We are a university group that studies how people take their medicine, and we build our own pill dispensers for trials at home.
We need the unit at the heart of them: a rack-and-pinion press that pushes tablets, one at a time, out of their original blister pack.

1. Quantity: 20 a year, all for our own trials.
2. Pack: a sheet of 76 x 116 mm, 0.3 mm thick, with five rows at 25 mm and four columns at 19 mm. Pockets are 12 mm across and 5.9 mm high; tablets measure up to 11 x 4 mm. Any pocket may be called, in any order. Packs are changed by hand, without tools.
3. Force: up to 80 N on one tablet, at any pocket, without piercing the film.
4. Delivery: the tablet leaves by its own weight at one face. Below that face is the dispenser's chute, 80 mm wide and centred on the pack. The floor fixing must stand beside it, and nothing over it may hold a tablet.
5. Time: a few tablets a day, each within 3 minutes from command to ready.
6. It reports whether a pocket is full or empty.
7. Supply: 9 V, at most 14 W, and a serial line, all through the dispenser's four-pole M8 plug. A hand switch on the unit cuts everything.
8. Room, over the full travel and without the plug: 170 mm in the press direction, 225 mm across, 175 mm high. The floor takes M4 screws.
9. Mass: at most 0.8 kg, as dispensers are carried to homes.
10. Surroundings: dry room air, inside the dispenser's closed housing.
11. Cost: about 1,200 euros each, with no tooling charges.
12. Makers: our workshop has lathes, mills, saws, a sheet brake, welding, a laser cutter and 3D printers. Outside firms do castings, mouldings, gears, springs, coatings and circuit boards.

**Design reasoning**

**80 N, up to 58 mm off centre**

The pack sets the field. Its outermost pockets lie 28.5 mm sideways and 50 mm up or down from the middle, so 80 N can act 58 mm off centre. With one rack in the middle, separate guides would have to take 80 × 0.058 = 4.6 N m without binding. I put four racks at the corners instead, 95 mm apart sideways, with their pinions meshing 69 mm above and below the middle. Every pocket then lies inside the racks, and the racks can also be the guides. If the plates twist freely, the nearest rack takes (1 + 28.5/47.5)(1 + 50/69)/4 = 0.69 of the load, or 55 N. That is my design case for each drive.

A fixed plate holds the pack, and a moving plate carries four motors and pinions along the racks. One motor with shafts to all four pinions would stay square by itself, but it needs cross-shafts, a link between top and bottom, and their bearings. Four small steppers that count steps do without. If one loses steps, the carriage skews until it is homed again.

Pressing pulls each rack away from the fixed plate. An M2.5 screw holds each rack's end to an aluminium cleat on the plate's outer face. The load pulls this cleat against the plate, so no insert is pulled. At a motor's stalling force of 81 N the screw sees 81/3.4 = 24 MPa. The press force stays in this loop and never reaches the dispenser's floor.

Both plates and the base are 5 mm acrylic, laser cut. Aluminium of the same thickness would add about 165 cm³ × 1.5 g = 0.25 kg to an estimated 0.7 kg and break the mass limit. The fixed plate is the weaker one, because of its windows. With 40 N in the middle of a 73.5 mm bar between them, free at its ends, I get 28 MPa. A 19 mm strip beside them gets about as much from a pocket in an outer column, 32 × 69/79 = 28 MPa, against about 70 for acrylic. Neither sum has the notch at the windows' ends or the crazing of laser-cut edges, so the plate's strength isn't shown; a laser-cut plate must be load-tested before release.

**One pin for twenty pockets**

Twenty pins would need twenty actuators. I use one pin on the front of the moving plate, shifted by two 10 mm steppers with lead screws: 100 mm up and 57 mm across. The pin's acetal slider lies flat on the plate at every pocket, so the 80 N passes straight into the plate. The lift carries about 20 g, 0.2 N, against a rated 1.2 N. Its frame slides on a 3 mm spring-steel rod at one end and under a strip at the other. Four posts stand round the pin. At full stroke they are 3.2 mm off the pack's sheet and touch it only if it springs up.

**Fifty-fold reduction inside a pinion**

The cost aim points to 28BYJ-48 geared steppers. They give 0.034 N m, or 48 N mm with both halves of each winding driven. On a pinion of 18 mm pitch radius that is only 2.6 N. Planetary-geared steppers that give 1 N m weigh about 200 g each, so four would use up the whole 0.8 kg. A train of spur gears would need more shafts and bearings at each corner.

Three minutes per tablet is generous, so I trade speed for force with a cycloid stage inside the pinion. A steel eccentric with 0.18 mm of throw drives a 51-lobed disc, 3.5 mm thick, in 52 lobes inside the pinion, which gives 52:1. I estimate the efficiency at 0.59 at the worst point of a turn. Each rack then gets 47.6 × 52 × 0.59/18 = 81 N for the 55 N needed, a margin of 1.5.

The disc is phenolic laminate; pinion, hub, cover and racks are 7075. Teeth are module 1 and 6 mm wide, for a standard hob. At 81 N and a form factor of 0.4 their roots see 34 MPa. The pinion runs on the rims of hub and cover, so the tooth force stays off the motor's bush. Because lobes that run out of true cost torque, both running bores and the lobes are milled in one holding, within 0.025 mm.

The teeth push rack and pinion apart with 55 × tan 20° = 20 N. An aluminium guide under each hub carries a hardened 2 mm pin in a groove in the rack's flank. It takes this force, and the groove's round ends stop the stroke 10 mm in and 15 mm out.

**Getting the tablet to fall**

Behind the pack stands a support with a 12.8 mm outlet for each pocket. At full stroke the tablet's trailing face is 3.7 mm beyond the foil, only 0.2 mm past the point where the outlet's floor starts to fall at 41°. Sheet thickness varies by more, so each pin must be turned to suit its plates. The window's sill continues at that angle, so a tablet slides unless friction exceeds tan 41° = 0.87. Three hooks a side hold the pack back when the pin withdraws.

Drawn back 15 mm, the pin stands 15.4 mm off the pockets, and a pack goes in from above. The camera looks through the middle of the moving plate, about 30 mm from the pocket tops. A corner pocket is then 63° off its axis, within the lens's 80°. The lift has to park at the other end of the field for the picture. The closed housing is dark, so a white LED of 1 cd shines through a second 9 mm hole, above the lens. It gives 1/0.03² = 1,100 lx straight ahead but only 1,100 × cos⁴ 66° = 30 lx at the furthest corner, so the controller sets the exposure for the pocket in question. The LED is lit only while all motors stand, and adds nothing to the peak power.

The base lies beside the chute, and the press stands on it by one corner. The foot's leg runs along the plate's lower edge over part of the chute, so its top also slopes outward below the far column.

**Wires, making and assembly**

One board in a box behind the plate carries the controller, six stepper drivers, the camera and, on a spacer, its LED. A four-core cable runs in a slack bow from the inlet on the base to an arm on the box, clear of the far pinions. The toggle switch beside the M8 socket breaks the plus lead.

Twenty a year pays for no moulds. Support, box, inlet, keepers, brackets, lift block and strip are printed in PA12 powder, which wants seats with 0.2 mm a side. The three plain cleats and the guides are laser-cut 6061, finished on the mill; the foot is milled from a block.

Each drive is built on the bench: hub, guide, eccentric, pinion, disc, cover, motor, rack. The drives, keepers, selector and box then go onto the moving plate, and the carriage's racks onto the fixed plate. For service, box and keepers come off from behind, and with the four rack screws out the carriage comes away, still on its supply cable.

**Against the brief**

- Quantity: met; nothing needs tooling.
- Reach: met, all 20 pockets. Changing packs by hand: to be tested, as an empty pack has its pockets turned into the outlets and must be bowed out of the hooks.
- 80 N: to be tested. By calculation a corner pocket gets 81/0.69 = 118 N. Lobes 0.02 mm out of true may ask 41 of the motor's 48 N mm, and poor grease could take the rest. This is the weakest point.
- Film not pierced: to be tested; the pin's tip is a 2.4 mm flat.
- Fixing beside the chute: met, with four M4 screws; the base starts 1.5 mm outside it. Tablets falling clear, also off the foot's leg: to be tested. The leg's inner 6 mm are still level and could hold a tablet on edge, so the slope must run on to its end, with a shorter foot screw there that doesn't stand out of it.
- Time: not shown yet. 5 s to select, 28 s to approach, 79 s to push, 46 s to return and 5 s to park for the picture make 163 of the 180 s, without the picture or homing. These and the assumed motor speeds have to be timed.
- Full or empty: to be tested. By calculation the LED lights every pocket; whether its glare on the film hides a tablet is to be tested with the camera.
- Supply: met by calculation. Press motors 4.5 W, selector 4 W and electronics 2.5 W make 11 W before losses, of 14 W. M8 socket and serial line: met. Switch: the 9 V is cut, but the board still needs a buffer against feed through the serial line.
- Room: met, 150.5 × 200.4 × 155 mm of 170 × 225 × 175.
- Mass: estimated at 0.7 kg, to be weighed: acrylic 0.20, press motors 0.14, machined parts 0.18 and the rest 0.18.
- Surroundings: met only inside the housing, as the gears are open.
- Cost: not costed. Hobby steppers, laser-cut acrylic and printed nylon serve it; four machined cycloid stages work against it and need quotes first.

Standing on one corner, the press bears no leaning, yet packs are changed by hand. Whether foot and base take that, or a knock, is still to be calculated; if not, a second foot must stand beyond the chute.

design.py (build123d, millimetres) builds the pieces and their assembly, and ends with product, the parts list, where each made piece names the folder of its shop programs. Its other words: bodies: what moves as one, the first standing still; joins: how the copies of a body hold; joints: a tree, each at 0 in the pose drawn; after: joints that move first; holds_by: the pair that keeps a setting, or hand, or load; stops: copies that meet at the end of a range; couples: gears, screws, belts and cables; cables: drawn only; order: each copy with the way it comes from, and how far; show: about six seconds of the product at work; stands: false if it is held, hung or bolted down; mounted: what a wall, door or bench holds; comes_out: pulls right out; bends: pressed aside as the other moves; part_of: the larger machine; yearly: how many are made in a year; spec: the ratings, loads, sizes and flows of such a product; turn: leaves its place by turning; drives: what moves each axis; tools: tool points with their payload; tolerances: datums, sizes and fits that matter, by piece. Part 1 of 3:

FILE: design.py
import math

from build123d import *


# Blister press. X is the press direction, Y runs across the plates, Z is up.
# Its gears and plates are open: it belongs inside the dispenser's housing.

# Plates and base
SHEET = 5
PLATE_W = 110
PLATE_H = 150
CENTRE_Z = SHEET + PLATE_H / 2
CARRIAGE_X = 30  # front face of the moving plate
CARRIAGE_BACK = CARRIAGE_X + SHEET
STROKE_IN = 10
STROKE_OUT = 15
BASE_L = 74
BASE_W = 102
BASE_END_X = 13
BASE_NEAR_Y = 41.5
BENCH_HOLE = 4.5  # M4 bench screws
BENCH_HOLES = [(-53, 49.5), (7, 136), (-23, 80), (6, 80)]  # two astride the foot
WINDOW_L = 72
WINDOW_H = 14.5
SILL_ANGLE = 41  # the sills fall outward, too steeply for a tablet to lie on
SILL_Z = -8.5  # at the inner face, from the window's middle
SILL_END_R = 8.25  # at the outer face
CABLE_NOTCH_Y = 27.5
LENS_HOLE = 9

# Screw holes, dowels and pegs
M2_CLEAR = 2.2
M25_CLEAR = 2.7
M3_CLEAR = 3.4
M4_CLEAR = 4.5
M2_CORE = 1.6
M25_CORE = 2.05
M3_CORE = 2.5
M4_CORE = 3.3
M2_COUNTERBORE = 4.4
M25_COUNTERBORE = 4.8
M3_COUNTERBORE = 6
M4_COUNTERBORE = 8
M2_COUNTERSINK = 4.5  # ISO 10642
M3_INSERT = 4
M2_INSERT = 3
INSERT_DEPTH = 4.2  # blind holes in the plates
HEAD_DEPTH = 2.2  # ISO 7380 button heads lie under the faces of the plates
M4_HEAD_DEPTH = 2.4
LEAD_IN = 0.3
DOWEL_D = 2  # ISO 8734
DOWEL_SEAT = DOWEL_D - 0.01
DOWEL_HOLE = DOWEL_D + 0.1
PEG_D = 2.2  # the sintered pieces stand in the plates on pegs
PEG_L = 2.5
PEG_HOLE = 2.4
SEAT_PLAY = 0.2  # a side, on laser-cut and sintered seats
PASS_PLAY = 0.5  # sideways, where the lift's frame passes the strip and the lower bracket

# Racks and pinions
MODULE = 1
PRESSURE_ANGLE = 20
PINION_TEETH = 36
PINION_SHIFT = 0.5
BACKLASH = 0.2
TOOTH_RADIUS = 0.3
FACE_W = 6
RACK_H = 6.5
RACK_Y = 47.5
RACK_END_X = 71.5
RACK_GAPS = range(-15, 6)  # tooth gaps, counted from the pinion's axis
RACK_TAP_DEPTH = 4.6
RACK_DRILL_DEPTH = 6
GUIDE_PLAY = 0.25
PITCH_R = MODULE * PINION_TEETH / 2
PINION_R = PITCH_R + MODULE * (1 + PINION_SHIFT)
AXIS_X = 53.5
AXIS_Z = PLATE_H / 2 - (RACK_H - MODULE) - PITCH_R - MODULE * PINION_SHIFT  # from the plates' middle
PINION_SLOT = (7.2, 14)  # the tooth tips dip into the moving plate
EAR_SLOT = (3.6, 7.4)  # so does one ear of each motor, which keeps the can from turning

# Each drive's stop pin runs in a groove in its rack's far flank: it holds the rack in mesh, and the groove's round ends are the stops
GUIDE_T = 4
GUIDE_EDGE = 0.3  # clear of the motor's ear and the hub's flange
GUIDE_HEAD_W = 6
GUIDE_BRIDGE_H = 3.6
GUIDE_FILLET = 1
DOWEL_SLOT = (DOWEL_D + 0.6, DOWEL_D + 0.04)  # the dowel nearer the rack is pressed in and sets the mesh; the other only clocks the guide, in this slot
STOP_L = 6
STOP_OUT = 2
STOP_X = CARRIAGE_BACK + GUIDE_T / 2
STOP_Z = 2.1  # from the rack's back
GROOVE_W = DOWEL_D + 0.1
GROOVE_DEPTH = STOP_OUT + 0.1
GROOVE_X = STOP_X + (STROKE_OUT - STROKE_IN) / 2
GROOVE_L = STROKE_IN + STROKE_OUT + DOWEL_D

# Cleats
CLEAT_W = 15
CLEAT_H = 29
CLEAT_GAP = 0.5  # the shadow line round a cleat's pad; the rack's end is keyed as deep
CLEAT_REBATE = 1.2
RACK_KEY = (FACE_W + 0.05, 9.6)
CLEAT_SCREWS = (12, 23)  # from the plate's edge
CLEAT_SCREW_SEAT = 1.9
RACK_SCREW_SEAT = 2.4
TOE_L = 31  # the foot cleat's toe on the base
TOE_H = 10
TOE_FILLET = 3.5
TOE_SCREWS = (19, 34)  # from the rack
HEEL_L = 24  # a flange behind the toe takes the tipping moment
HEEL_W = 12
HEEL_H = 6
HEEL_SCREW = 8.5
TOE_TAP_DEPTH = 6.2
TOE_DRILL_DEPTH = 7.8
LEG_L = 25.5  # a leg along the plate's lower edge takes the twist
LEG_H = 9
LEG_SLOPE = (6, 5, 0.5)  # under the far pockets the leg's top falls as the sills do, so no tablet lies on it: length, radius at the outer face, axis over the leg
FOOT_SCREWS = [(1.5, 12), (1.5, 23), (-28.5, 5)]  # through the plate into the foot, from the rack and the plate's edge

# Blister pack, and its support with the rail
ROWS = 5
COLUMNS = 4
ROW_PITCH = 25
COLUMN_PITCH = 19
PACK_W = 76  # with a margin for the hooks
PACK_H = 116
PACK_T = 0.3
PACK_PLAY = 0.4
POCKET_D = 12
POCKET_H = 5.9
POCKET_CHAMFER = 1
TABLET_D = 11
TABLET_T = 4
TABLET_DROP = (POCKET_D - TABLET_D) / 2 - PACK_T
SUPPORT_T = 5  # behind the pack
SUPPORT_W = 80  # 5 of rim beside the outlets and 3.5 over them
SUPPORT_TOP = 59.5
SUPPORT_EDGE = 1
SUPPORT_RELIEF = 24  # the near edge is thinned over this width, between its ribs
RIB_SPAN = (-11.5, -6)  # a rib under each near outlet and one over the last stand on the plate's bars: 17 MPa at 80 N
OUTLET_D = 12.8  # room for the tablet, the torn foil and the pack's play
OUTLET_DROP = 0.4
OUTLET_SLOPE = 1.5  # the last of its floor falls as the sill does; the stroke takes the whole tablet that far
HOOK_TOPS = (-53, -6, 44)  # three hooks a side keep the pack flat and strip it off the pin
HOOK_SPAN = (36, 41)  # from the middle
HOOK_H = 5.5
HOOK_T = 0.9
HOOK_SLOT = 0.9
HOOK_FLARE = (1.8, 1.4, 3.5)  # sideways, forward, length
LUG = (-8, 4, 66)  # for the top screw: from, to and top
RAIL_L = 90
RAIL_T = 6.2
RAIL_H = 9.8
RAIL_TOP = -56
TAB_W = 11.5
TAB_T = 1.3
TAB_L = 7.7
SUPPORT_SCREWS = [(-37, -62.3), (37, -62.3), (0, 62.5)]
SUPPORT_PEGS = [(-COLUMN_PITCH / 2, -69.5), (-5.5, 62.5)]

# Geared stepper 28BYJ-48; heights run outward from the ears' face
MOTOR_Y = 34
CAN_D = 28
CAN_L = 19
SHAFT_OFFSET = 8
EAR_PITCH = 35
EAR_W = 7
EAR_T = 0.8
EAR_HOLE = 4.2
BOSS_D = 9
BOSS_H = 1.5
SHAFT_D = 5
SHAFT_L = 10
SHAFT_FLATS = 3
FLATS_L = 6
HOOD_W = 14.6
HOOD_SHOULDER_W = 18
HOOD_OUT = 17
WIRE_D = 1.5
WIRE_PITCH = 1.6
WIRE_L = 7
LEAD_Z = AXIS_Z - SHAFT_OFFSET - HOOD_OUT - WIRE_L + WIRE_D  # where the leads turn into the box
MOTOR_TORQUE = 0.034  # N m at 120 steps a second, with one half of each winding live
BIPOLAR_GAIN = 1.4  # the bridges drive both halves, at the same heat
PUSH_RPM = 3.5  # 120 steps a second; without load the press travels at 15

# Cycloid stage inside each pinion: a tablet takes up to 80 N, 55 N of it at one rack, and a bare motor gives 2.6 N
LOBES = 52
LOBE_CIRCLE_R = 14.9
LOBE_R = 0.6
LOBE_ROOT_R = 0.76
LOBE_PLAY = 0.08  # each flank is set back round the circle, so about nine lobes share the load
LOBE_FLANK = (0.12, 0.2, 0.27)  # of a pitch, from the valley's middle; valley and crest are relieved
THROW = 0.18
EFFICIENCY = 0.59  # motor shaft to rack at the worst point of a turn, greased, at a friction of 0.08
SIDE_D = 30  # the seam on both faces of the pinion
SIDE_PLAY = 0.1  # a side, of disc and pinion between hub and cover
RIM_D = SIDE_D - 0.08  # hub and cover, on which the pinion runs; hard anodising leaves 0.03 of the play
RIM_LEAD_IN = 0.2
LOBES_TRUE = 0.025  # position zone of the pinion's lobes to its two bores, all finished in one holding
SEAT_TRUE = 0.015  # and of the bearing seats in hub and cover to their rims
PINION_AT = RACK_Y - FACE_W / 2 - MOTOR_Y
PINION_TOP = PINION_AT + FACE_W
HUB_BEARING = (8, 12, 3.5)  # MR128ZZ: 274 N static; 95 N at a corner pocket, 145 N with the motor stalled
CAM_BEARING = (6, 13, 3.5)  # 686, open: 440 N static; 220 N and 330 N
COVER_BEARING = (4, 9, 2.5)  # 684, open: 227 N static; 125 N and 190 N
BEARING_FIT = 0.005
DISC_T = CAM_BEARING[2]
DISC_AT = PINION_AT + 1
DISC_SEAT_D = CAM_BEARING[1] - 0.02
COLLAR = (8.8, 0.7)
JOURNAL_AT = 4.3
HUB_BEARING_AT = DISC_AT - COLLAR[1] - HUB_BEARING[2]
COVER_BEARING_AT = DISC_AT + DISC_T + 2 * SIDE_PLAY
COVER_JOURNAL_D = COVER_BEARING[0] - 0.01  # a sliding seat: the cover goes on by hand with its bearing in it, whose load stands still on this ring
END_ROOM = 0.15  # before the cover's bearing, which floats; the hub's bearing alone locates the eccentric
CAM_END = COVER_BEARING_AT - END_ROOM
SOCKET = (6.4, SHAFT_FLATS + 0.2, 6)  # in the eccentric, for the motor's flats: length, width, depth
SOCKET_MOUTH = 4.4
HUB_D = 20.5
HUB_NOSE = (14, 5.9)  # diameter, length
HUB_TOP = DISC_AT - SIDE_PLAY
FLANGE_T = 2.5
FLANGE_AT = HUB_TOP - FLANGE_T
HUB_PILOT = (BOSS_D + 0.1, 2)
HUB_LIP_D = 10.6
HUB_FOOT = AXIS_X - CARRIAGE_BACK - GUIDE_T  # from the axis
HUB_SCREW_AT = 4.4  # one M4 between two dowels fixes hub and guide to the moving plate
HUB_TAP_DEPTH = 6.5
HUB_DRILL_DEPTH = 7.6
HUB_DOWEL_PITCH = 14
HUB_DOWEL_L = 10
HUB_DOWEL_DEPTH = 3
COVER_T = PINION_TOP - DISC_AT - DISC_T - SIDE_PLAY
COVER_BOSS = (15.5, 1.9)
COVER_RELIEF = (7.2, 0.2)
STUD_COUNT = 6
STUD_D = 3.45
STUD_CIRCLE_R = 9.5
STUD_SOCKET = 1.5
STUD_SOCKET_D = 3.5
STUD_L = DISC_T + 2 * SIDE_PLAY + STUD_SOCKET
STUD_HOLE = 3.9
STUD_TAP_DEPTH = 4.6
STUD_DRILL_DEPTH = 5.2

# Keepers between the motors' backs
KEEPER_W = 12
KEEPER_H = 15
KEEPER_WALL = 2.5
KEEPER_Z = AXIS_Z - 3

# Box and electronics
BOX_D = 29
BOX_W = 60
BOX_H = 2 * (AXIS_Z - SHAFT_OFFSET - HOOD_OUT) - 0.5  # passes between the motors' hoods
BOX_WALL = 1.5
BOX_EAR = (-4, 7.5, 8.5)  # screwed from behind: from, to and height
BOX_EAR_T = 2.5
BOX_SCREW = (3.5, 30.5)
BOX_PEG_Y = -1.8
BOX_BOSS_D = 7.5
LEAD_SLOT_W = 8.4  # behind each motor's leads
PLUG_WINDOW = (6.4, 12.8)  # under each hood and open to the lead slot: the plug, 5.2 by 8.3, passes with its leads
PLUG_LANE_Y = 17.6
ARM = (72, 7, 1.3, 8)  # carries the supply cable and the cross motor's lead clear of the far pinions: end, width, from and to behind the plate
ARM_TIES = (37, 63)
TIE_W = 3
BOARD_W = 54
BOARD_H = 46
BOARD_T = 1.6
BOARD_CORNER = 8
BOARD_X = 56.6
BOARD_HOLES = [(0, -19.5), (4, 19.5)]  # as all places on the board: seen from its parts' side
MOTOR_SOCKETS = [(side * 23.5, level * 8.2) for level in (-1, 1) for side in (1, -1)]
STAGE_SOCKETS = [(-9.3, -20), (9.3, -20)]  # lift, cross
SUPPLY_SOCKET = (-7.5, 19.5)
CAMERA_ROWS = 15.24
CAMERA_DROP = 4  # the module's middle under its lens
LIGHT_Z = 11.5  # a white LED over the lens; its hole in the moving plate is as wide as the lens's, so the corners get light
LIGHT = (5, 5.8, 5.5, 24)  # diameter, flange, length, and its face from the board
PLUG_FIT = 0.03
CABLE_D = 3.4
CABLE_SLOT = 3.8
STAGE_LEAD_D = 1.6
STAGE_LEAD_SLOT = 2  # open to the box's rim, so the leads go in with their plugs on
STAGE_LEAD_X = 38.5

# Inlet on the base, with the dispenser's connector and the stop switch
INLET = (18, 34, 21)
INLET_AT = (-8, 122)
INLET_WALL = 1.6
INLET_SCREW_PITCH = 26
CONNECTOR_Z = 8.5
CONNECTOR_HOLE = 10.2  # M8 panel socket, with its M10 x 0.75 body
SWITCH_Y = -7.5
SWITCH_HOLE = 6.4
SWITCH_TILT = 10
SWITCH_PIVOT = 8.5

# Pin, and the four posts round it
PIN_D = 6.7
PIN_TIP_D = 2.4
PIN_CONE = 2.9
PIN_L = 9.9
PIN_SHANK = 3
POST_D = 5.4
POST_NECK_D = 4
POST_STEPS = (1.1, 0.5, 0.5, 0.9)  # neck, rim, groove, head
POST_SHANK = 2
POST_PITCH = 12.4  # a pocket is flat before they reach it
SHANK_L = 3.3
SHANK_FIT = 0.05
SHANK_GROOVE = (0.5, 0.15)  # width and depth, at the shoulder: the acetal sets into it

# Pocket selector on the moving plate's front; depths run from that face toward the pack
PIN_COLUMN = 0
PIN_ROW = 1  # from the bottom
PIN_Y = (PIN_COLUMN - (COLUMNS - 1) / 2) * COLUMN_PITCH
PIN_Z = (PIN_ROW - (ROWS - 1) / 2) * ROW_PITCH
LAST_COLUMN_Y = (COLUMNS - 1) / 2 * COLUMN_PITCH
TOP_ROW_Z = (ROWS - 1) / 2 * ROW_PITCH
SLIDE_GAP = 0.2
SLIDER_W = 18
SLIDER_T = 3.5
SLIDER_SPAN = (-9, 13)
SLIDER_LIP = 1.5  # its two flanges are as wide as thick
CROSS_DEPTH = 2.2
CROSS_SCREW_D = 2
CROSS_SCREW_Z = 9.8
CROSS_SCREW_WAY = 2.5
CROSS_JOURNAL = (1.5, 2.5)  # diameter, length
CROSS_PITCH = 0.4
CROSS_NUT = (5, 3.2)  # a barrel nut, which floats in the slider
CROSS_NUT_HOLE = 5.4
CROSS_MOTOR_Y = 60
FRAME_Y = LAST_COLUMN_Y + SLIDER_W / 2  # the frame's opening, whose ends are the slider's stops
FRAME_SPAN = (-13.5, 17.5)
FRAME_T = 3.4
FRAME_NEAR_Y = -40
FRAME_FAR_Y = 41.5
FRAME_FAR_T = 4.6
TONGUE = (2, 1.1)  # under the lift strip: width, depth
STRIP_W = 8
STRIP_T = (1.3, 2.3)
STRIP_SCREW_Y = -45.3
STRIP_SCREW_PITCH = 42
STRIP_SCREW_DEPTH = 1.5
LIFT_SPAN = (-6, 7.5)
LIFT_T = 8.4
LIFT_DEPTH = 5.3
LIFT_ROD_D = 3
LIFT_ROD_Y = 44.4
LIFT_BUSH = (47.3, -11.5)  # the bush round the rod runs lower than the nut's part: far side, foot
LIFT_ROD_SEATS = (4.5, 7)  # lower, upper
LIFT_END_PLAY = 0.5
LIFT_SCREW_D = 3
LIFT_SCREW_Y = 54
LIFT_JOURNAL = (2.3, 8)  # the nut, 2.46 inside, goes on over it
LIFT_PITCH = 0.5
LIFT_NUT = (5.5, 1.8)  # DIN 562, square: floats in a sintered slot and can't turn in it
LIFT_NUT_Z = -3.2
LIFT_BOTTOM = -TOP_ROW_Z + LIFT_SPAN[0]
LIFT_TOP = TOP_ROW_Z + LIFT_SPAN[1]
ROD_FOOT_Z = -TOP_ROW_Z + LIFT_BUSH[1] - SEAT_PLAY - LIFT_ROD_SEATS[0]
ROD_PLAY = 0.03
GLUE_GAP = 0.3  # the motors are glued with their screws in the end bearings, which sets them in line
MICRO_D = 10
MICRO_L = 10
MICRO_BOSS = (4.5, 1)
MICRO_WALL = 1.5
MICRO_SEAT_Y = 58
EYE_Y = 67.5  # the cross motor's lead hangs from a fork under the motor
SHELF_T = 1.5
BRACKET_BOTTOM = -67.3
BRACKET_FOOT = ((31, 44), (-73.3, -63.7))
BRACKET_FOOT_T = 3.4
LOWER_BRACKET_SCREWS = [(33.8, -70.3), (39.2, -70.3)]
UPPER_BRACKET_SCREW = (49.3, 64.3)
BRACKET_PEGS = [(LIFT_ROD_Y, -63.6), (LIFT_ROD_Y, 64.3)]
UPPER_BRACKET_H = 7.8

LOW = (Align.CENTER, Align.CENTER, Align.MIN)
HIGH = (Align.CENTER, Align.CENTER, Align.MAX)
CORNERS = [(side, level) for level in (-1, 1) for side in (-1, 1)]  # near lower, far lower, near upper, far upper
FOOT_CORNER = (1, -1)
PLAIN_CORNERS = [corner for corner in CORNERS if corner != FOOT_CORNER]
POCKETS = [((column - (COLUMNS - 1) / 2) * COLUMN_PITCH, (row - (ROWS - 1) / 2) * ROW_PITCH) for row in range(ROWS) for column in range(COLUMNS)]
CLEAT_INSERTS = [(side * RACK_Y, level * (PLATE_H / 2 - z)) for side, level in PLAIN_CORNERS for z in CLEAT_SCREWS]
FOOT_HOLES = [(RACK_Y + y, z - PLATE_H / 2) for y, z in FOOT_SCREWS]
LEG_SLOPE_AT = (LAST_COLUMN_Y - RACK_Y, LEG_H + LEG_SLOPE[2])
DRIVE_HOLES = [(side * (MOTOR_Y + HUB_SCREW_AT), level * AXIS_Z) for side, level in CORNERS]
DOWEL_HOLES = [(y, z + way * HUB_DOWEL_PITCH / 2) for y, z in DRIVE_HOLES for way in (-1, 1)]
GUIDE_SEAT_AT, GUIDE_SLOT_AT = ((HUB_SCREW_AT, way * HUB_DOWEL_PITCH / 2) for way in (1, -1))
KEEPER_HOLES = [(0, level * KEEPER_Z) for level in (-1, 1)]
BOX_HOLES = [(BOX_SCREW[0], level * BOX_SCREW[1]) for level in (-1, 1)]
BOX_PEGS = [(BOX_PEG_Y, z) for y, z in BOX_HOLES]
BOARD_SCREWS = [(-x, z) for x, z in BOARD_HOLES]
BRACKET_SCREWS = [*LOWER_BRACKET_SCREWS, UPPER_BRACKET_SCREW]
STRIP_SCREWS = [(STRIP_SCREW_Y, (k - 1.5) * STRIP_SCREW_PITCH) for k in range(4)]
TOE_HOLES = [(x - CLEAT_GAP - SHEET, RACK_Y + y) for x in (SHEET / 2, -HEEL_SCREW) for y in TOE_SCREWS]
INLET_HOLES = [(INLET_AT[0] + side * INLET_SCREW_PITCH / 2, INLET_AT[1]) for side in (-1, 1)]
POSTS = [(side * POST_PITCH / 2, level * POST_PITCH / 2) for side, level in CORNERS]
LIFT_ROD_L = LIFT_TOP + LIFT_ROD_SEATS[1] - ROD_FOOT_Z
CROSS_SCREW_L = CROSS_MOTOR_Y - FRAME_NEAR_Y - SEAT_PLAY
LIFT_SCREW_L = LIFT_TOP - LIFT_BOTTOM + SHELF_T + LIFT_ROD_SEATS[1]


def polar(radius, degrees):
    return radius * math.cos(math.radians(degrees)), radius * math.sin(math.radians(degrees))


STUDS = [polar(STUD_CIRCLE_R, 90 + 360 * k / STUD_COUNT) for k in range(STUD_COUNT)]
SCREWED_STUDS = STUDS[::STUD_COUNT // 2]


def block(xs, ys, zs):
    """A box between two values on each axis."""
    return Solid.make_box(*(b - a for a, b in (xs, ys, zs)), Plane(origin=(xs[0], ys[0], zs[0])))


def turned(profile):
    """The solid of a (radius, height) outline about Z."""
    with BuildPart() as part:
        with BuildSketch(Plane.XZ):
            Polygon(*profile, align=None)
        revolve(axis=Axis.Z)
    return part.part


def locating_peg(way):
    """Stands on z = 0 and points that way along z."""
    radius = PEG_D / 2
    return turned([(0, 0), (radius, 0), (radius, way * (PEG_L - LEAD_IN)), (radius - LEAD_IN, way * PEG_L), (0, way * PEG_L)])


def underside(spots):
    return [Location((x, y, 0), (180, 0, 0)) for x, y in spots]


# Frame


def base_outline():
    with BuildSketch() as outline:
        with Locations((BASE_END_X, BASE_NEAR_Y)):
            Rectangle(BASE_L, BASE_W, align=(Align.MAX, Align.MIN))
        with Locations(*BENCH_HOLES):
            Circle(BENCH_HOLE / 2, mode=Mode.SUBTRACT)
    return outline.sketch


def make_base():
    with BuildPart() as base:
        extrude(base_outline(), SHEET)
        with Locations(*underside(TOE_HOLES + INLET_HOLES)):
            CounterBoreHole(M3_CLEAR / 2, M3_COUNTERBORE / 2, HEAD_DEPTH)
    return base.part


def notched_plate(play):
    """A main plate with an open notch for each rack."""
    with BuildSketch() as plate:
        Rectangle(PLATE_W, PLATE_H)
        with GridLocations(2 * RACK_Y, PLATE_H, 2, 2):
            Rectangle(FACE_W + 2 * play, 2 * (RACK_H + play), mode=Mode.SUBTRACT)
    return plate.sketch


def backing_outline():
    with BuildSketch() as outline:
        add(notched_plate(SEAT_PLAY))
        with GridLocations(0, ROW_PITCH, 1, ROWS):
            SlotOverall(WINDOW_L, WINDOW_H, mode=Mode.SUBTRACT)
    return outline.sketch


def sill_line():
    """The middle line of a sill's bevel, from its window's middle."""
    return SILL_Z - SHEET * math.tan(math.radians(SILL_ANGLE)) + SILL_END_R


def make_backing_plate():
    with BuildPart() as plate:
        extrude(backing_outline(), SHEET)
        with BuildSketch():
            with Locations((0, sill_line())), GridLocations(0, ROW_PITCH, 1, ROWS):
                SlotCenterToCenter(2 * LAST_COLUMN_Y, 2 * SILL_END_R)
        extrude(amount=SHEET, taper=SILL_ANGLE, mode=Mode.SUBTRACT)
        with Locations(*CLEAT_INSERTS):
            Cylinder(M3_INSERT / 2, INSERT_DEPTH, align=LOW, mode=Mode.SUBTRACT)
        with Locations(*underside(SUPPORT_SCREWS)):
            CounterBoreHole(M3_CLEAR / 2, M3_COUNTERBORE / 2, HEAD_DEPTH)
        with Locations(*FOOT_HOLES):
            Hole(M3_CLEAR / 2)
        with Locations(*SUPPORT_PEGS):
            Hole(PEG_HOLE / 2)
    return plate.part


def rack_gap_x(number):
    return AXIS_X + (number + 0.5) * math.pi * MODULE


def rack(flank):
    """Teeth up, back on z = 0; the stop pin's groove is in the flank on that side of y."""
    lean = math.tan(math.radians(PRESSURE_ANGLE))
    mouth, floor = (math.pi * MODULE / 4 + depth * MODULE * lean for depth in (1, -1.25))
    root = RACK_H - 2.25 * MODULE
    teeth = [(rack_gap_x(k) + dx, z) for k in RACK_GAPS for dx, z in ((-mouth, RACK_H), (-floor, root), (floor, root), (mouth, RACK_H))]
    end = (RACK_END_X, root + (RACK_END_X - teeth[-2][0]) / lean)
    with BuildPart() as bar:
        with BuildSketch(Plane.XZ) as side:
            Polygon((-CLEAT_GAP, RACK_H), (-CLEAT_GAP, 0), (RACK_END_X, 0), end, *teeth[-2::-1], align=None)
            fillet([v for v in side.vertices() if v.Y > 0 and 0 < v.X < RACK_END_X], TOOTH_RADIUS)
        extrude(amount=FACE_W / 2, both=True)
        with Locations(Location((-CLEAT_GAP, 0, RACK_H / 2), (0, 90, 0))):
            Cylinder(2.5 / 2, RACK_TAP_DEPTH, align=LOW, mode=Mode.SUBTRACT)  # M2.5
            Cylinder(M25_CORE / 2, RACK_DRILL_DEPTH, align=LOW, mode=Mode.SUBTRACT)
        with BuildSketch(Plane.XZ.offset(-flank * FACE_W / 2)):
            with Locations((GROOVE_X, STOP_Z)):
                SlotOverall(GROOVE_L, GROOVE_W)
        extrude(amount=flank * GROOVE_DEPTH, mode=Mode.SUBTRACT)
    return bar.part


def make_lower_rack():
    return rack(1)


def make_upper_rack():
    return rack(-1)


def cleat_outline():
    with BuildSketch() as outline:
        Rectangle(CLEAT_W, CLEAT_H, align=(Align.CENTER, Align.MIN))
    return outline.sketch


def foot_outline():
    with BuildSketch() as outline:
        add(cleat_outline())
        Rectangle(CLEAT_W / 2 + TOE_L, TOE_H, align=(Align.MIN, Align.MIN))
        Rectangle(CLEAT_W / 2 + LEG_L, LEG_H, align=(Align.MAX, Align.MIN))
        fillet([outline.vertices().sort_by_distance(corner)[0] for corner in ((CLEAT_W / 2, TOE_H, 0), (-CLEAT_W / 2, LEG_H, 0))], TOE_FILLET)
    return outline.sketch


def cleat(outline):
    """Lies on the plate at z = SHEET + CLEAT_GAP; the rack stands at y = 0, in a keyway."""
    with BuildPart() as part:
        extrude(outline, SHEET + CLEAT_GAP)
        with BuildSketch(Plane.XY.offset(SHEET)):
            SlotOverall(2 * RACK_KEY[1], RACK_KEY[0], rotation=90)
        extrude(amount=CLEAT_GAP, mode=Mode.SUBTRACT)
        with Locations(*underside([(0, RACK_H / 2)])):
            CounterBoreHole(M25_CLEAR / 2, M25_COUNTERBORE / 2, SHEET - RACK_SCREW_SEAT)
    return part.part


def make_cleat():
    with BuildPart() as plain:
        add(cleat(cleat_outline()))
        with BuildSketch(Plane.XY.offset(SHEET)):
            add(cleat_outline())
            with Locations((0, CLEAT_H / 2)):
                Rectangle(CLEAT_W - 2 * CLEAT_REBATE, CLEAT_H - 2 * CLEAT_REBATE, mode=Mode.SUBTRACT)
        extrude(amount=CLEAT_GAP, mode=Mode.SUBTRACT)
        with Locations(*underside([(0, z) for z in CLEAT_SCREWS])):
            CounterBoreHole(M3_CLEAR / 2, M3_COUNTERBORE / 2, SHEET - CLEAT_SCREW_SEAT)
    return plain.part


def make_foot_cleat():
    with BuildPart() as foot:
        add(cleat(foot_outline()))
        with Locations(*FOOT_SCREWS):
            Hole(3 / 2)  # M3
        with BuildSketch():
            with Locations(LEG_SLOPE_AT):
                SlotCenterToCenter(LEG_SLOPE[0], 2 * LEG_SLOPE[1])
        extrude(amount=SHEET + CLEAT_GAP, taper=SILL_ANGLE, mode=Mode.SUBTRACT)
        add(block((CLEAT_W / 2 + TOE_L - HEEL_L, CLEAT_W / 2 + TOE_L), (0, HEEL_H), (-HEEL_W, 0)))
        with Locations(*[Location((y, 0, -HEEL_SCREW), (-90, 0, 0)) for y in TOE_SCREWS]):
            Cylinder(3 / 2, HEEL_H, align=LOW, mode=Mode.SUBTRACT)  # M3
        with Locations(*[Location((y, 0, SHEET / 2), (-90, 0, 0)) for y in TOE_SCREWS]):
            Cylinder(3 / 2, TOE_TAP_DEPTH, align=LOW, mode=Mode.SUBTRACT)  # M3
            Cylinder(M3_CORE / 2, TOE_DRILL_DEPTH, align=LOW, mode=Mode.SUBTRACT)
    return foot.part


def pack_hook():
    """The far one of a pair, with its mouth at y = 0, flared forward and sideways."""
    aside, forward, length = HOOK_FLARE
    face, lip, edge = SUPPORT_T, SUPPORT_T + HOOK_SLOT, PACK_W / 2 + PACK_PLAY
    with BuildPart() as hook:
        with BuildSketch(Plane.YZ.offset(HOOK_SPAN[0])):
            Polygon((-HOOK_H, face - SUPPORT_EDGE), (0, face - SUPPORT_EDGE), (0, lip + forward + HOOK_T), (-length, lip + HOOK_T), (-HOOK_H, lip + HOOK_T), align=None)
        extrude(amount=HOOK_SPAN[1] - HOOK_SPAN[0])
        for depth, width, height in ((0, edge + aside, HOOK_SLOT + forward), (length, edge, HOOK_SLOT), (HOOK_H, edge, HOOK_SLOT)):
            with BuildSketch(Plane.XZ.offset(depth)):
                with Locations((0, face)):
                    Rectangle(width, height, align=(Align.MIN, Align.MIN))
        loft(ruled=True, mode=Mode.SUBTRACT)
    return hook.part


def make_pack_support():
    """The sheet that the pack lies on, with an outlet behind each pocket, and the rail that it stands on."""
    near, bottom = -SUPPORT_W / 2, RAIL_TOP - RAIL_H
    with BuildPart() as support:
        add(block((near, -near), (RAIL_TOP, SUPPORT_TOP), (0, SUPPORT_T)))
        with BuildSketch(Plane.XZ.offset(-RAIL_TOP)):
            Polygon((near, 0), (near + SUPPORT_RELIEF, 0), (near, SUPPORT_T - SUPPORT_EDGE), align=None)
        extrude(amount=RAIL_TOP - TOP_ROW_Z - WINDOW_H / 2, mode=Mode.SUBTRACT)
        with GridLocations(0, ROW_PITCH, 1, ROWS):
            add(block((near, near + SUPPORT_RELIEF), RIB_SPAN, (0, SUPPORT_T)))
        add(block(LUG[:2], (SUPPORT_TOP, LUG[2]), (0, SUPPORT_T)))
        hook = pack_hook()
        with Locations(*[(0, top) for top in HOOK_TOPS]):
            add([hook, hook.mirror(Plane.YZ)])
        add(block((-RAIL_L / 2, RAIL_L / 2), (bottom, RAIL_TOP), (0, RAIL_T)))
        with Locations((0, bottom, 0)), GridLocations(COLUMN_PITCH, 0, COLUMNS, 1):
            Box(TAB_W, TAB_L, TAB_T, align=(Align.CENTER, Align.MAX, Align.MIN))
        for half, front in ((PACK_W / 2 + PACK_PLAY, SUPPORT_T + HOOK_SLOT), (HOOK_SPAN[0], RAIL_T)):  # the pack stands in a rebate of the rail
            add(block((-half, half), (-PACK_H / 2, RAIL_TOP), (SUPPORT_T, front)), mode=Mode.SUBTRACT)
        with Locations((0, -OUTLET_DROP)), Locations(*POCKETS):
            Hole(OUTLET_D / 2)
        with BuildSketch(Plane.XY.offset(OUTLET_SLOPE)):
            with Locations((0, -OUTLET_DROP)), Locations(*POCKETS):
                Circle(OUTLET_D / 2)
        extrude(amount=SUPPORT_T, dir=(0, *polar(-1, 90 - SILL_ANGLE)), mode=Mode.SUBTRACT)
        with Locations(*SUPPORT_SCREWS):
            Cylinder(M3_INSERT / 2, INSERT_DEPTH, align=LOW, mode=Mode.SUBTRACT)
        with Locations(*SUPPORT_PEGS):
            add(locating_peg(-1))
    return support.part


def make_blister_pack():
    """Formed PVC film; its 0.02 foil on z = 0 is left off"""
    def pocket(inset, start):
        radius, top = POCKET_D / 2 - inset, PACK_T + POCKET_H - inset
        return turned([(0, start), (radius, start), (radius, top - POCKET_CHAMFER), (radius - POCKET_CHAMFER, top), (0, top)])
    with BuildPart() as pack:
        Box(PACK_W, PACK_H, PACK_T, align=LOW)
        with Locations(*POCKETS):
            add(pocket(0, PACK_T))
            add(pocket(PACK_T, 0), mode=Mode.SUBTRACT)
    return pack.part


def make_tablet():
    with BuildPart() as tablet:
        Cylinder(TABLET_D / 2, TABLET_T, align=LOW)
        chamfer(tablet.edges().filter_by(GeomType.CIRCLE), 0.6)
    return tablet.part


def make_inlet():
    """Open toward the base at z = 0; the supply cable leaves under its near wall."""
    width, length, height = INLET
    with BuildPart() as inlet:
        with BuildSketch():
            SlotCenterToCenter(INLET_SCREW_PITCH, BOX_BOSS_D)
        extrude(amount=SHEET)
        Box(*INLET, align=LOW)
        Box(width - 2 * INLET_WALL, length - 2 * INLET_WALL, height - INLET_WALL, align=LOW, mode=Mode.SUBTRACT)
        with GridLocations(INLET_SCREW_PITCH, 0, 2, 1):
            Hole(M3_INSERT / 2)
        with Locations((0, SWITCH_Y)):
            Hole(SWITCH_HOLE / 2)
        with Locations(Location((0, length / 2, CONNECTOR_Z), (90, 0, 0))):
            Cylinder(CONNECTOR_HOLE / 2, 2 * INLET_WALL, mode=Mode.SUBTRACT)
        with Locations((0, -length / 2)):
            Box(CABLE_SLOT, 2 * INLET_WALL, CABLE_SLOT, align=LOW, mode=Mode.SUBTRACT)
    return inlet.part


# Carriage


def moving_outline():
    with BuildSketch() as outline:
        add(notched_plate(GUIDE_PLAY))
        with Locations((0, -PLATE_H / 2)), GridLocations(2 * CABLE_NOTCH_Y, 0, 2, 1):
            Rectangle(FACE_W, 2 * (RACK_H + GUIDE_PLAY), mode=Mode.SUBTRACT)
        with GridLocations(2 * RACK_Y, 2 * AXIS_Z, 2, 2):
            Rectangle(*PINION_SLOT, mode=Mode.SUBTRACT)
        with GridLocations(2 * (MOTOR_Y + EAR_T) - EAR_SLOT[0], 2 * (AXIS_Z - SHAFT_OFFSET), 2, 2):
            Rectangle(*EAR_SLOT, mode=Mode.SUBTRACT)
        with Locations((0, 0), (0, LIGHT_Z)):
            Circle(LENS_HOLE / 2, mode=Mode.SUBTRACT)
    return outline.sketch


def make_moving_plate():
    with BuildPart() as plate:
        extrude(moving_outline(), SHEET)
        with Locations(*underside(DRIVE_HOLES)):
            CounterBoreHole(M4_CLEAR / 2, M4_COUNTERBORE / 2, M4_HEAD_DEPTH)
        for spots, d in ((DOWEL_HOLES, DOWEL_HOLE), (KEEPER_HOLES + BOX_HOLES, M3_INSERT), (BOX_PEGS, PEG_HOLE)):
            with Locations(*spots):
                Hole(d / 2)
        for spots, d in ((BRACKET_SCREWS + STRIP_SCREWS, M2_INSERT), (BRACKET_PEGS, PEG_HOLE)):
            with Locations(*spots):
                Cylinder(d / 2, INSERT_DEPTH, align=LOW, mode=Mode.SUBTRACT)
    return plate.part


def make_box():
    """Open toward the moving plate at z = 0."""
    floor, board, leads = BOX_D - BOX_WALL, BOARD_X - CARRIAGE_BACK, AXIS_X - CARRIAGE_BACK
    end, width, inner, outer = ARM
    with BuildPart() as box:
        Box(BOX_W, BOX_H, BOX_D, align=LOW)
        add(block(BOX_EAR[:2], (-BOX_H / 2 - BOX_EAR[2], BOX_H / 2 + BOX_EAR[2]), (0, BOX_EAR_T)))
        add(block((0, end), (-width / 2, width / 2), (inner, outer)))
        Box(BOX_W - 2 * BOX_WALL, BOX_H - 2 * BOX_WALL, floor, align=LOW, mode=Mode.SUBTRACT)
        with Locations(*BOX_HOLES):
            Hole(M3_CLEAR / 2)
        with Locations(*BOX_PEGS):
            add(locating_peg(-1))
        with Locations(*[(y, z, board) for y, z in BOARD_SCREWS]):
            Cylinder(BOX_BOSS_D / 2, floor - board, align=LOW)
            Cylinder(M3_INSERT / 2, floor - board, align=LOW, mode=Mode.SUBTRACT)
        with Locations((0, 0, leads + LEAD_SLOT_W / 2)):
            with GridLocations(BOX_W, BOX_H, 2, 2):
                Box(BOX_W - 2 * PLUG_LANE_Y, BOX_H - 2 * (LEAD_Z - WIRE_D), LEAD_SLOT_W, align=HIGH, mode=Mode.SUBTRACT)
            with GridLocations(2 * PLUG_LANE_Y, BOX_H, 2, 2):
                Box(PLUG_WINDOW[0], 2 * BOX_WALL, PLUG_WINDOW[1], align=HIGH, mode=Mode.SUBTRACT)
        add(block((BOX_W / 2 - BOX_WALL, end), (-CABLE_SLOT / 2, CABLE_SLOT / 2), (0, outer - BOX_WALL)), mode=Mode.SUBTRACT)  # the arm's channel
        for spot, depth in (((EYE_Y, -width / 2), outer - BOX_WALL - CABLE_D), ((-STAGE_SOCKETS[0][0], -BOX_H / 2), STAGE_LEAD_X - CARRIAGE_BACK + STAGE_LEAD_SLOT / 2)):
            with Locations(spot):
                Box(STAGE_LEAD_SLOT, width, depth, align=LOW, mode=Mode.SUBTRACT)  # for the cross motor's lead, and the lift motor's
        with Locations(*[(y, 0) for y in ARM_TIES]):
            Box(TIE_W, width, inner + 1, align=LOW, mode=Mode.SUBTRACT)  # seats for two cable ties
    return box.part


def board_outline():
    with BuildSketch() as outline:
        Rectangle(BOARD_W, BOARD_H)
        chamfer(outline.vertices(), BOARD_CORNER)  # the motors' leads pass here
    return outline.sketch


def make_driver_board():
    with BuildPart() as board:
        extrude(board_outline(), BOARD_T)
        with Locations(*BOARD_HOLES):
            Hole(3.2 / 2)
    return board.part


def make_keeper():
    """Stands between the backs of two motors and keeps them on their hubs."""
    length = 2 * (MOTOR_Y - CAN_L - SEAT_PLAY)
    with BuildPart() as keeper:
        Box(length, KEEPER_W, KEEPER_H, align=LOW)
        chamfer(keeper.edges().filter_by(Axis.Y).group_by(Axis.Z)[0], 1)
        with Locations((0, 0, KEEPER_WALL)):
            Box(length - 2 * KEEPER_WALL, KEEPER_W, KEEPER_H, align=LOW, mode=Mode.SUBTRACT)
        Hole(M3_CLEAR / 2)
    return keeper.part


def guide_head(side):
    """The face that a guide's stop pin stands in, outward from the motor's ears."""
    return RACK_Y - MOTOR_Y + side * (FACE_W / 2 + GUIDE_PLAY)


def guide_outline(side):
    """x runs outward from the motor's ears and y from its axis to the rack; a far guide passes between pinion and rack to the rack's far flank."""
    inner, outer, foot, head, top = GUIDE_EDGE, FLANGE_AT - GUIDE_EDGE, HUB_D / 2, guide_head(side), PLATE_H / 2 - AXIS_Z
    over, edge = top - RACK_H - 2 * SEAT_PLAY, PLATE_W / 2 - MOTOR_Y
    under = over - GUIDE_BRIDGE_H
    near = [(head, under), (head, top), (head - GUIDE_HEAD_W, top)]
    far = [(outer, under), (edge, under), (edge, top), (head, top), (head, over), (inner + GUIDE_BRIDGE_H, over)]
    with BuildSketch() as outline:
        Polygon((inner, foot), (inner, -foot), (outer, -foot), (outer, foot), *(far if side > 0 else near), align=None)
        if side > 0:
            fillet(outline.vertices().sort_by_distance((outer, under, 0))[0], GUIDE_FILLET)
    return outline.sketch


def dowel_slot():
    """Points at the pressed dowel, so the scatter of the two dowels' distance is taken up along it."""
    with BuildSketch() as slot:
        with Locations(GUIDE_SLOT_AT):
            SlotOverall(*DOWEL_SLOT, rotation=90)
    return slot.sketch


def guide(side):
    """Lies between the moving plate and a hub's foot, either way up."""
    with BuildPart() as part:
        extrude(guide_outline(side), GUIDE_T)
        with Locations((HUB_SCREW_AT, 0)):
            Hole(M4_CLEAR / 2)
        with Locations(GUIDE_SEAT_AT):
            Hole(DOWEL_SEAT / 2)
        with BuildSketch():
            add(dowel_slot())
        extrude(amount=GUIDE_T, mode=Mode.SUBTRACT)
        with Locations(Location((0, PLATE_H / 2 - AXIS_Z - STOP_Z, GUIDE_T / 2), (0, 90, 0))):
            Hole(DOWEL_SEAT / 2)
    return part.part


def make_near_guide():
    return guide(-1)


def make_far_guide():
    return guide(1)


# Press drive, four times. The origin is on the motor's shaft in the ears' face, z points outward and y at the rack.


def hub_outline(d):
    """A circle, run out to the hub's foot on -x."""
    corner = Vector(-HUB_FOOT, HUB_D / 2)
    touch = math.degrees(math.atan2(corner.Y, corner.X) - math.acos(d / 2 / corner.length))
    with BuildSketch() as outline:
        Circle(d / 2)
        Polygon((corner.X, -corner.Y), polar(d / 2, -touch), polar(d / 2, touch), (corner.X, corner.Y), align=None)
    return outline.sketch


def hub_bore():
    pilot, lip, seat = HUB_PILOT[0] / 2, HUB_LIP_D / 2, (HUB_BEARING[1] - BEARING_FIT) / 2
    return [(0, 0), (pilot + LEAD_IN, 0), (pilot, LEAD_IN), (pilot, HUB_PILOT[1]), (lip, HUB_PILOT[1]), (lip, HUB_BEARING_AT), (seat, HUB_BEARING_AT),
            (seat, HUB_TOP - LEAD_IN), (seat + LEAD_IN, HUB_TOP), (0, HUB_TOP)]


def make_hub():
    """Centres the motor by its boss, and carries the stage and its torque to the guide."""
    with BuildPart() as hub:
        extrude(hub_outline(HUB_NOSE[0]), HUB_NOSE[1])
        with BuildSketch(Plane.XY.offset(HUB_NOSE[1])):
            add(hub_outline(HUB_D))
        extrude(amount=FLANGE_AT - HUB_NOSE[1])
        with Locations((0, 0, FLANGE_AT)):
            Cylinder(RIM_D / 2, FLANGE_T, align=LOW)
        add(turned(hub_bore()), mode=Mode.SUBTRACT)
        with Locations(*[(x, y, HUB_TOP) for x, y in STUDS]):
            Cylinder(STUD_SOCKET_D / 2, STUD_SOCKET, align=HIGH, mode=Mode.SUBTRACT)
            Cone(STUD_SOCKET_D / 2, STUD_SOCKET_D / 2 + LEAD_IN, LEAD_IN, align=HIGH, mode=Mode.SUBTRACT)
        with Locations(*underside(SCREWED_STUDS)):
            CounterBoreHole(M2_CLEAR / 2, M2_COUNTERBORE / 2, FLANGE_AT)
        with Locations(Location((-HUB_FOOT, 0, HUB_SCREW_AT), (0, 90, 0))):
            Cylinder(4 / 2, HUB_TAP_DEPTH, align=LOW, mode=Mode.SUBTRACT)  # M4
            Cylinder(M4_CORE / 2, HUB_DRILL_DEPTH, align=LOW, mode=Mode.SUBTRACT)
            with GridLocations(0, HUB_DOWEL_PITCH, 1, 2):
                Cylinder(DOWEL_SEAT / 2, HUB_DOWEL_DEPTH + 1, align=LOW, mode=Mode.SUBTRACT)
    return hub.part


def cover_bore():
    seat, relief = (COVER_BEARING[1] - BEARING_FIT) / 2, COVER_RELIEF[0] / 2
    floor = COVER_BEARING_AT + COVER_BEARING[2] - PINION_TOP
    return [(0, -COVER_T), (seat + LEAD_IN, -COVER_T), (seat, LEAD_IN - COVER_T), (seat, floor), (relief, floor), (relief, floor + COVER_RELIEF[1]), (0, floor + COVER_RELIEF[1])]


def make_pinion_cover():
    """The outer bearing of pinion and eccentric, with the pinion's face at z = 0; its studs keep the cycloid disc from turning."""
    with BuildPart() as cover:
        Cylinder(RIM_D / 2, COVER_T, align=HIGH)
        Cylinder(COVER_BOSS[0] / 2, COVER_BOSS[1], align=LOW)
        add(turned(cover_bore()), mode=Mode.SUBTRACT)
        with Locations((0, 0, -COVER_T - STUD_L)):
            with Locations(*STUDS):
                Cylinder(STUD_D / 2, STUD_L, align=LOW)
            with Locations(*SCREWED_STUDS):
                Cylinder(2 / 2, STUD_TAP_DEPTH, align=LOW, mode=Mode.SUBTRACT)  # M2
                Cylinder(M2_CORE / 2, STUD_DRILL_DEPTH, align=LOW, mode=Mode.SUBTRACT)
    return cover.part


def journal_radius(bearing):
    return (bearing[0] + BEARING_FIT) / 2


def make_eccentric():
    """A socket on the motor's flats, and a cam between two ball bearings."""
    with BuildPart() as eccentric:
        with Locations((0, 0, JOURNAL_AT)):
            Cylinder(journal_radius(HUB_BEARING), DISC_AT - JOURNAL_AT, align=LOW)
        chamfer(eccentric.edges().group_by(Axis.Z)[0], LEAD_IN)
        with Locations((0, 0, DISC_AT)):
            Cylinder(COLLAR[0] / 2, COLLAR[1], align=HIGH)
        with Locations((THROW, 0, DISC_AT)):
            Cylinder(journal_radius(CAM_BEARING), CAM_END - DISC_AT, align=LOW)
        chamfer(eccentric.edges().group_by(Axis.Z)[-1], LEAD_IN)
        with Locations((0, 0, CAM_END)):
            Cylinder(COVER_JOURNAL_D / 2, END_ROOM + COVER_BEARING[2], align=LOW)
        chamfer(eccentric.edges().group_by(Axis.Z)[-1], LEAD_IN)
        with BuildSketch(Plane.XY.offset(JOURNAL_AT)):
            SlotOverall(*SOCKET[:2])
        extrude(amount=SOCKET[2], mode=Mode.SUBTRACT)
        with Locations((0, 0, JOURNAL_AT)):
            Cone(SOCKET_MOUTH / 2, 0, SOCKET_MOUTH / 2, align=LOW, mode=Mode.SUBTRACT)
    return eccentric.part


def cycloid_point(lobes, flank):
    """A point of the disc's rim, so many lobes on from the valley on +x, on a rising (1) or falling (-1) flank."""
    t = 2 * math.pi * lobes / (LOBES - 1)
    path = Vector(LOBE_CIRCLE_R * math.cos(t) - THROW * math.cos(LOBES * t), LOBE_CIRCLE_R * math.sin(t) - THROW * math.sin(LOBES * t))
    normal = Vector(LOBE_CIRCLE_R * math.cos(t) - THROW * LOBES * math.cos(LOBES * t), LOBE_CIRCLE_R * math.sin(t) - THROW * LOBES * math.sin(LOBES * t))
    return (path - normal.normalized() * LOBE_R).rotate(Axis.Z, flank * math.degrees(LOBE_PLAY / LOBE_CIRCLE_R))


def cycloid_arcs(lobe):
    """Valley, flank, crest and flank of one lobe, as arcs of three points each."""
    spans = [(a, (a + b) / 2, b) for a, b in zip(LOBE_FLANK, LOBE_FLANK[1:])]
    rising = [[cycloid_point(lobe + u, 1) for u in span] for span in spans]
    falling = [[cycloid_point(lobe + 1 - u, -1) for u in span[::-1]] for span in spans[::-1]]
    start, end = cycloid_point(lobe - LOBE_FLANK[0], -1), rising[0][0]
    middle, half = (start + end) / 2, (end - start).length / 2
    valley = [start, middle - middle.normalized() * (LOBE_ROOT_R - math.sqrt(LOBE_ROOT_R**2 - half**2)), end]
    start, end = rising[-1][-1], falling[0][0]
    return [valley, *rising, [start, (start + end).normalized() * start.length, end], *falling]


def make_cycloid_disc():
    with BuildPart() as disc:
        with BuildSketch():
            with BuildLine():
                for lobe in range(LOBES - 1):
                    for arc in cycloid_arcs(lobe):
                        ThreePointArc(*arc)
            make_face()
            Circle(DISC_SEAT_D / 2, mode=Mode.SUBTRACT)
            with Locations(*STUDS):
                Circle(STUD_HOLE / 2, mode=Mode.SUBTRACT)
        extrude(amount=DISC_T)
        with Locations((0, 0, DISC_T)):
            Cone(DISC_SEAT_D / 2, DISC_SEAT_D / 2 + LEAD_IN, LEAD_IN, align=HIGH, mode=Mode.SUBTRACT)
    return disc.part

def ring_arcs(lobe):
    """One inner lobe of the pinion and the root after it, three points each."""
    step = 360 / LOBES
    across, along = polar(LOBE_CIRCLE_R, step / 2)[::-1]
    root_centre = along - math.sqrt((LOBE_R + LOBE_ROOT_R) ** 2 - across**2)

    def touch(k, side):
        centre = Vector(polar(LOBE_CIRCLE_R, k * step))
        return centre + (Vector(polar(root_centre, (k + side / 2) * step)) - centre).normalized() * LOBE_R
    crest = Vector(polar(LOBE_CIRCLE_R - LOBE_R, lobe * step))
    root = Vector(polar(root_centre + LOBE_ROOT_R, (lobe + 0.5) * step))
    return [[touch(lobe, -1), crest, touch(lobe, 1)], [touch(lobe, 1), root, touch(lobe + 1, -1)]]


def tooth_half_angle(radius):
    """Half of an involute tooth at that radius, in degrees."""
    pressure = math.radians(PRESSURE_ANGLE)
    thickness = MODULE * (math.pi / 2 + 2 * PINION_SHIFT * math.tan(pressure)) - BACKLASH
    there = math.acos(PITCH_R * math.cos(pressure) / radius)
    return math.degrees(thickness / (2 * PITCH_R) + math.tan(pressure) - pressure - math.tan(there) + there)


def pinion_recesses():
    """Depths for the hub's flange and the cover; the lobes between them are as wide as the disc."""
    return HUB_TOP - PINION_AT + SIDE_PLAY, COVER_T + SIDE_PLAY


def make_pinion():
    step = 360 / PINION_TEETH
    root = PINION_R - 2.25 * MODULE
    radii = (root, (root + PINION_R) / 2, PINION_R)
    with BuildPart() as pinion:
        with BuildSketch():
            with BuildLine():
                for tooth in range(PINION_TEETH):
                    middle = (tooth + 0.5) * step
                    rising, falling = ([polar(r, middle + side * tooth_half_angle(r)) for r in radii] for side in (-1, 1))
                    ThreePointArc(*rising)
                    ThreePointArc(rising[-1], polar(PINION_R, middle), falling[-1])
                    ThreePointArc(*falling[::-1])
                    Line(falling[0], polar(root, middle + step - tooth_half_angle(root)))
            make_face()
        extrude(amount=FACE_W)
        with BuildSketch():
            with BuildLine():
                for lobe in range(LOBES):
                    for arc in ring_arcs(lobe):
                        ThreePointArc(*arc)
            make_face()
        extrude(amount=FACE_W, mode=Mode.SUBTRACT)
        for face, depth in zip((Rot(180, 0, 0), Pos(0, 0, FACE_W)), pinion_recesses()):
            with Locations(face):
                Cylinder(SIDE_D / 2, depth, align=HIGH, mode=Mode.SUBTRACT)
                Cone(SIDE_D / 2, SIDE_D / 2 + RIM_LEAD_IN, RIM_LEAD_IN, align=HIGH, mode=Mode.SUBTRACT)
    return pinion.part


# Pin and pocket selector. The origin is on the moving plate's front face: x runs across, y up, -z toward the pack.


def shank_profile(seat):
    radius = (seat + SHANK_FIT) / 2
    return [(radius, 0), (radius, SHANK_L - LEAD_IN), (radius - LEAD_IN / 2, SHANK_L), (0, SHANK_L)]


def peg(profile, seat):
    """A turned head on a grooved shank."""
    width, depth = SHANK_GROOVE
    with BuildPart() as part:
        add(turned(profile + shank_profile(seat)))
        with BuildSketch(Plane.XZ):
            with Locations(((seat + SHANK_FIT) / 2, width / 2)):
                Rectangle(2 * depth, width)
        revolve(axis=Axis.Z, mode=Mode.SUBTRACT)
    return part.part


def pin_profile():
    return [(0, -PIN_L), (PIN_TIP_D / 2, -PIN_L), (PIN_D / 2, PIN_CONE - PIN_L), (PIN_D / 2, 0)]


def make_pin():
    return peg(pin_profile(), PIN_SHANK)


def post_profile():
    neck, rim, groove, head = (-sum(POST_STEPS[:k + 1]) for k in range(4))
    outer, inner = POST_D / 2, POST_NECK_D / 2
    return [(0, head), (outer, head), (outer, groove), (inner, groove), (inner, rim), (outer, rim), (outer, neck), (inner, neck), (inner, 0)]


def make_post():
    return peg(post_profile(), POST_SHANK)


def make_slider():
    """Lies on the moving plate, which takes the press force; the lift block's frame only keeps it there."""
    sides, (low, high) = (-SLIDER_W / 2, SLIDER_W / 2), SLIDER_SPAN
    with BuildPart() as slider:
        add(block(sides, SLIDER_SPAN, (-SLIDER_T, 0)))
        add(block(sides, (low - SLIDER_LIP, high + SLIDER_LIP), (-SLIDER_LIP, 0)))
        Hole(PIN_SHANK / 2)
        with Locations(*POSTS):
            Hole(POST_SHANK / 2)
        with Locations((0, CROSS_SCREW_Z, CROSS_SCREW_WAY / 2 - CROSS_DEPTH)):
            Box(SLIDER_W, CROSS_SCREW_WAY, SLIDER_T, align=HIGH, mode=Mode.SUBTRACT)
            Hole(CROSS_NUT_HOLE / 2)
    return slider.part


def make_cross_nut():
    with BuildPart() as nut:
        Cylinder(CROSS_NUT[0] / 2, CROSS_NUT[1])
        with Locations(Rot(0, 90, 0)):
            Hole(CROSS_SCREW_D / 2)  # M2
    return nut.part


def make_lift_rod():
    with BuildPart() as rod:
        Cylinder(LIFT_ROD_D / 2, LIFT_ROD_L, align=LOW)
        chamfer(rod.edges().filter_by(GeomType.CIRCLE), LEAD_IN)
    return rod.part


def make_lift_block():
    """A frame across the moving plate, between the lift rod and the lift strip; it guides the slider and bears the cross screw at both ends."""
    back, (low, high), tongue = -SLIDE_GAP, SLIDER_SPAN, FRAME_NEAR_Y - TONGUE[0]
    with BuildPart() as lift:
        with BuildSketch(Plane.XZ.offset(-FRAME_SPAN[0])):
            Polygon((tongue, back), (tongue, -TONGUE[1]), (FRAME_NEAR_Y, -TONGUE[1]), (FRAME_NEAR_Y, -STRIP_T[1]), (-FRAME_Y + 3, -FRAME_T), (FRAME_Y, -FRAME_T),
                    (FRAME_Y, -FRAME_FAR_T), (FRAME_FAR_Y, -FRAME_FAR_T), (FRAME_FAR_Y, back), align=None)
        extrude(amount=FRAME_SPAN[0] - FRAME_SPAN[1])
        add(block((-FRAME_Y, FRAME_Y), (low - SEAT_PLAY, high + SEAT_PLAY), (-LIFT_T, 0)), mode=Mode.SUBTRACT)
        add(block((-FRAME_Y, FRAME_Y), (low - SLIDER_LIP - SEAT_PLAY, high + SLIDER_LIP + SEAT_PLAY), (-SLIDER_LIP - SEAT_PLAY, 0)), mode=Mode.SUBTRACT)
        add(block((FRAME_FAR_Y, LIFT_BUSH[0]), (LIFT_BUSH[1], LIFT_SPAN[1]), (-LIFT_T, back)))
        add(block((FRAME_FAR_Y, CROSS_MOTOR_Y), LIFT_SPAN, (-LIFT_T, back)))
        with Locations((EYE_Y, CROSS_SCREW_Z - MICRO_D / 2 - MICRO_WALL, -CROSS_DEPTH)):
            add(block((MICRO_SEAT_Y - EYE_Y, 3), (-1, 1), (-3, 3)))
            add(block((-STAGE_LEAD_SLOT / 2, 3), (-1, 1), (-STAGE_LEAD_SLOT / 2, STAGE_LEAD_SLOT / 2)), mode=Mode.SUBTRACT)
        with Locations(Location((0, CROSS_SCREW_Z, -CROSS_DEPTH), (0, 90, 0))):
            with Locations((0, 0, FRAME_NEAR_Y)):  # end bearing
                Cylinder(CROSS_JOURNAL[0] / 2 + 1, -FRAME_Y - FRAME_NEAR_Y, align=LOW)
                Cylinder((CROSS_JOURNAL[0] + SEAT_PLAY) / 2, -FRAME_Y - FRAME_NEAR_Y, align=LOW, mode=Mode.SUBTRACT)
            with Locations((0, 0, FRAME_Y)):
                Cylinder(CROSS_SCREW_D / 2 + SEAT_PLAY, FRAME_FAR_Y - FRAME_Y, align=LOW, mode=Mode.SUBTRACT)
            with Locations((0, 0, MICRO_SEAT_Y)):
                Cylinder(MICRO_D / 2 + MICRO_WALL, CROSS_MOTOR_Y - MICRO_SEAT_Y + MICRO_L / 2, align=LOW)
                Cylinder(MICRO_BOSS[0] / 2 + SEAT_PLAY, MICRO_L, align=LOW, mode=Mode.SUBTRACT)
            with Locations((0, 0, CROSS_MOTOR_Y)):
                Cylinder((MICRO_D + GLUE_GAP) / 2, MICRO_L, align=LOW, mode=Mode.SUBTRACT)
        for y, d in ((LIFT_ROD_Y, LIFT_ROD_D + ROD_PLAY), (LIFT_SCREW_Y, M3_CLEAR + SEAT_PLAY)):
            with Locations(Location((y, 0, -LIFT_DEPTH), (-90, 0, 0))):
                Hole(d / 2)
        across_flats, height = LIFT_NUT
        with Locations((LIFT_SCREW_Y, LIFT_NUT_Z + height / 2, -LIFT_T)):
            Box(across_flats + 2 * SEAT_PLAY, height + 2 * SEAT_PLAY, LIFT_T - MICRO_WALL, align=LOW, mode=Mode.SUBTRACT)
    return lift.part


def make_lift_strip():
    """Its lip keeps the near end of the lift block's frame on the moving plate."""
    lip, slot, depth = FRAME_NEAR_Y - PASS_PLAY, FRAME_NEAR_Y - TONGUE[0] - PASS_PLAY, TONGUE[1] + SEAT_PLAY
    with BuildPart() as strip:
        with BuildSketch(Plane.XZ):
            Polygon((lip - STRIP_W, 0), (lip - STRIP_W, -STRIP_T[0]), (lip, -STRIP_T[1]), (lip, -depth), (slot, -depth), (slot, 0), align=None)
        extrude(amount=TOP_ROW_Z + FRAME_SPAN[1], both=True)
        with Locations(*[Location((y, z, -STRIP_SCREW_DEPTH), (180, 0, 0)) for y, z in STRIP_SCREWS]):
            CounterSinkHole(M2_CLEAR / 2, M2_COUNTERSINK / 2, counter_sink_angle=90)
    return strip.part
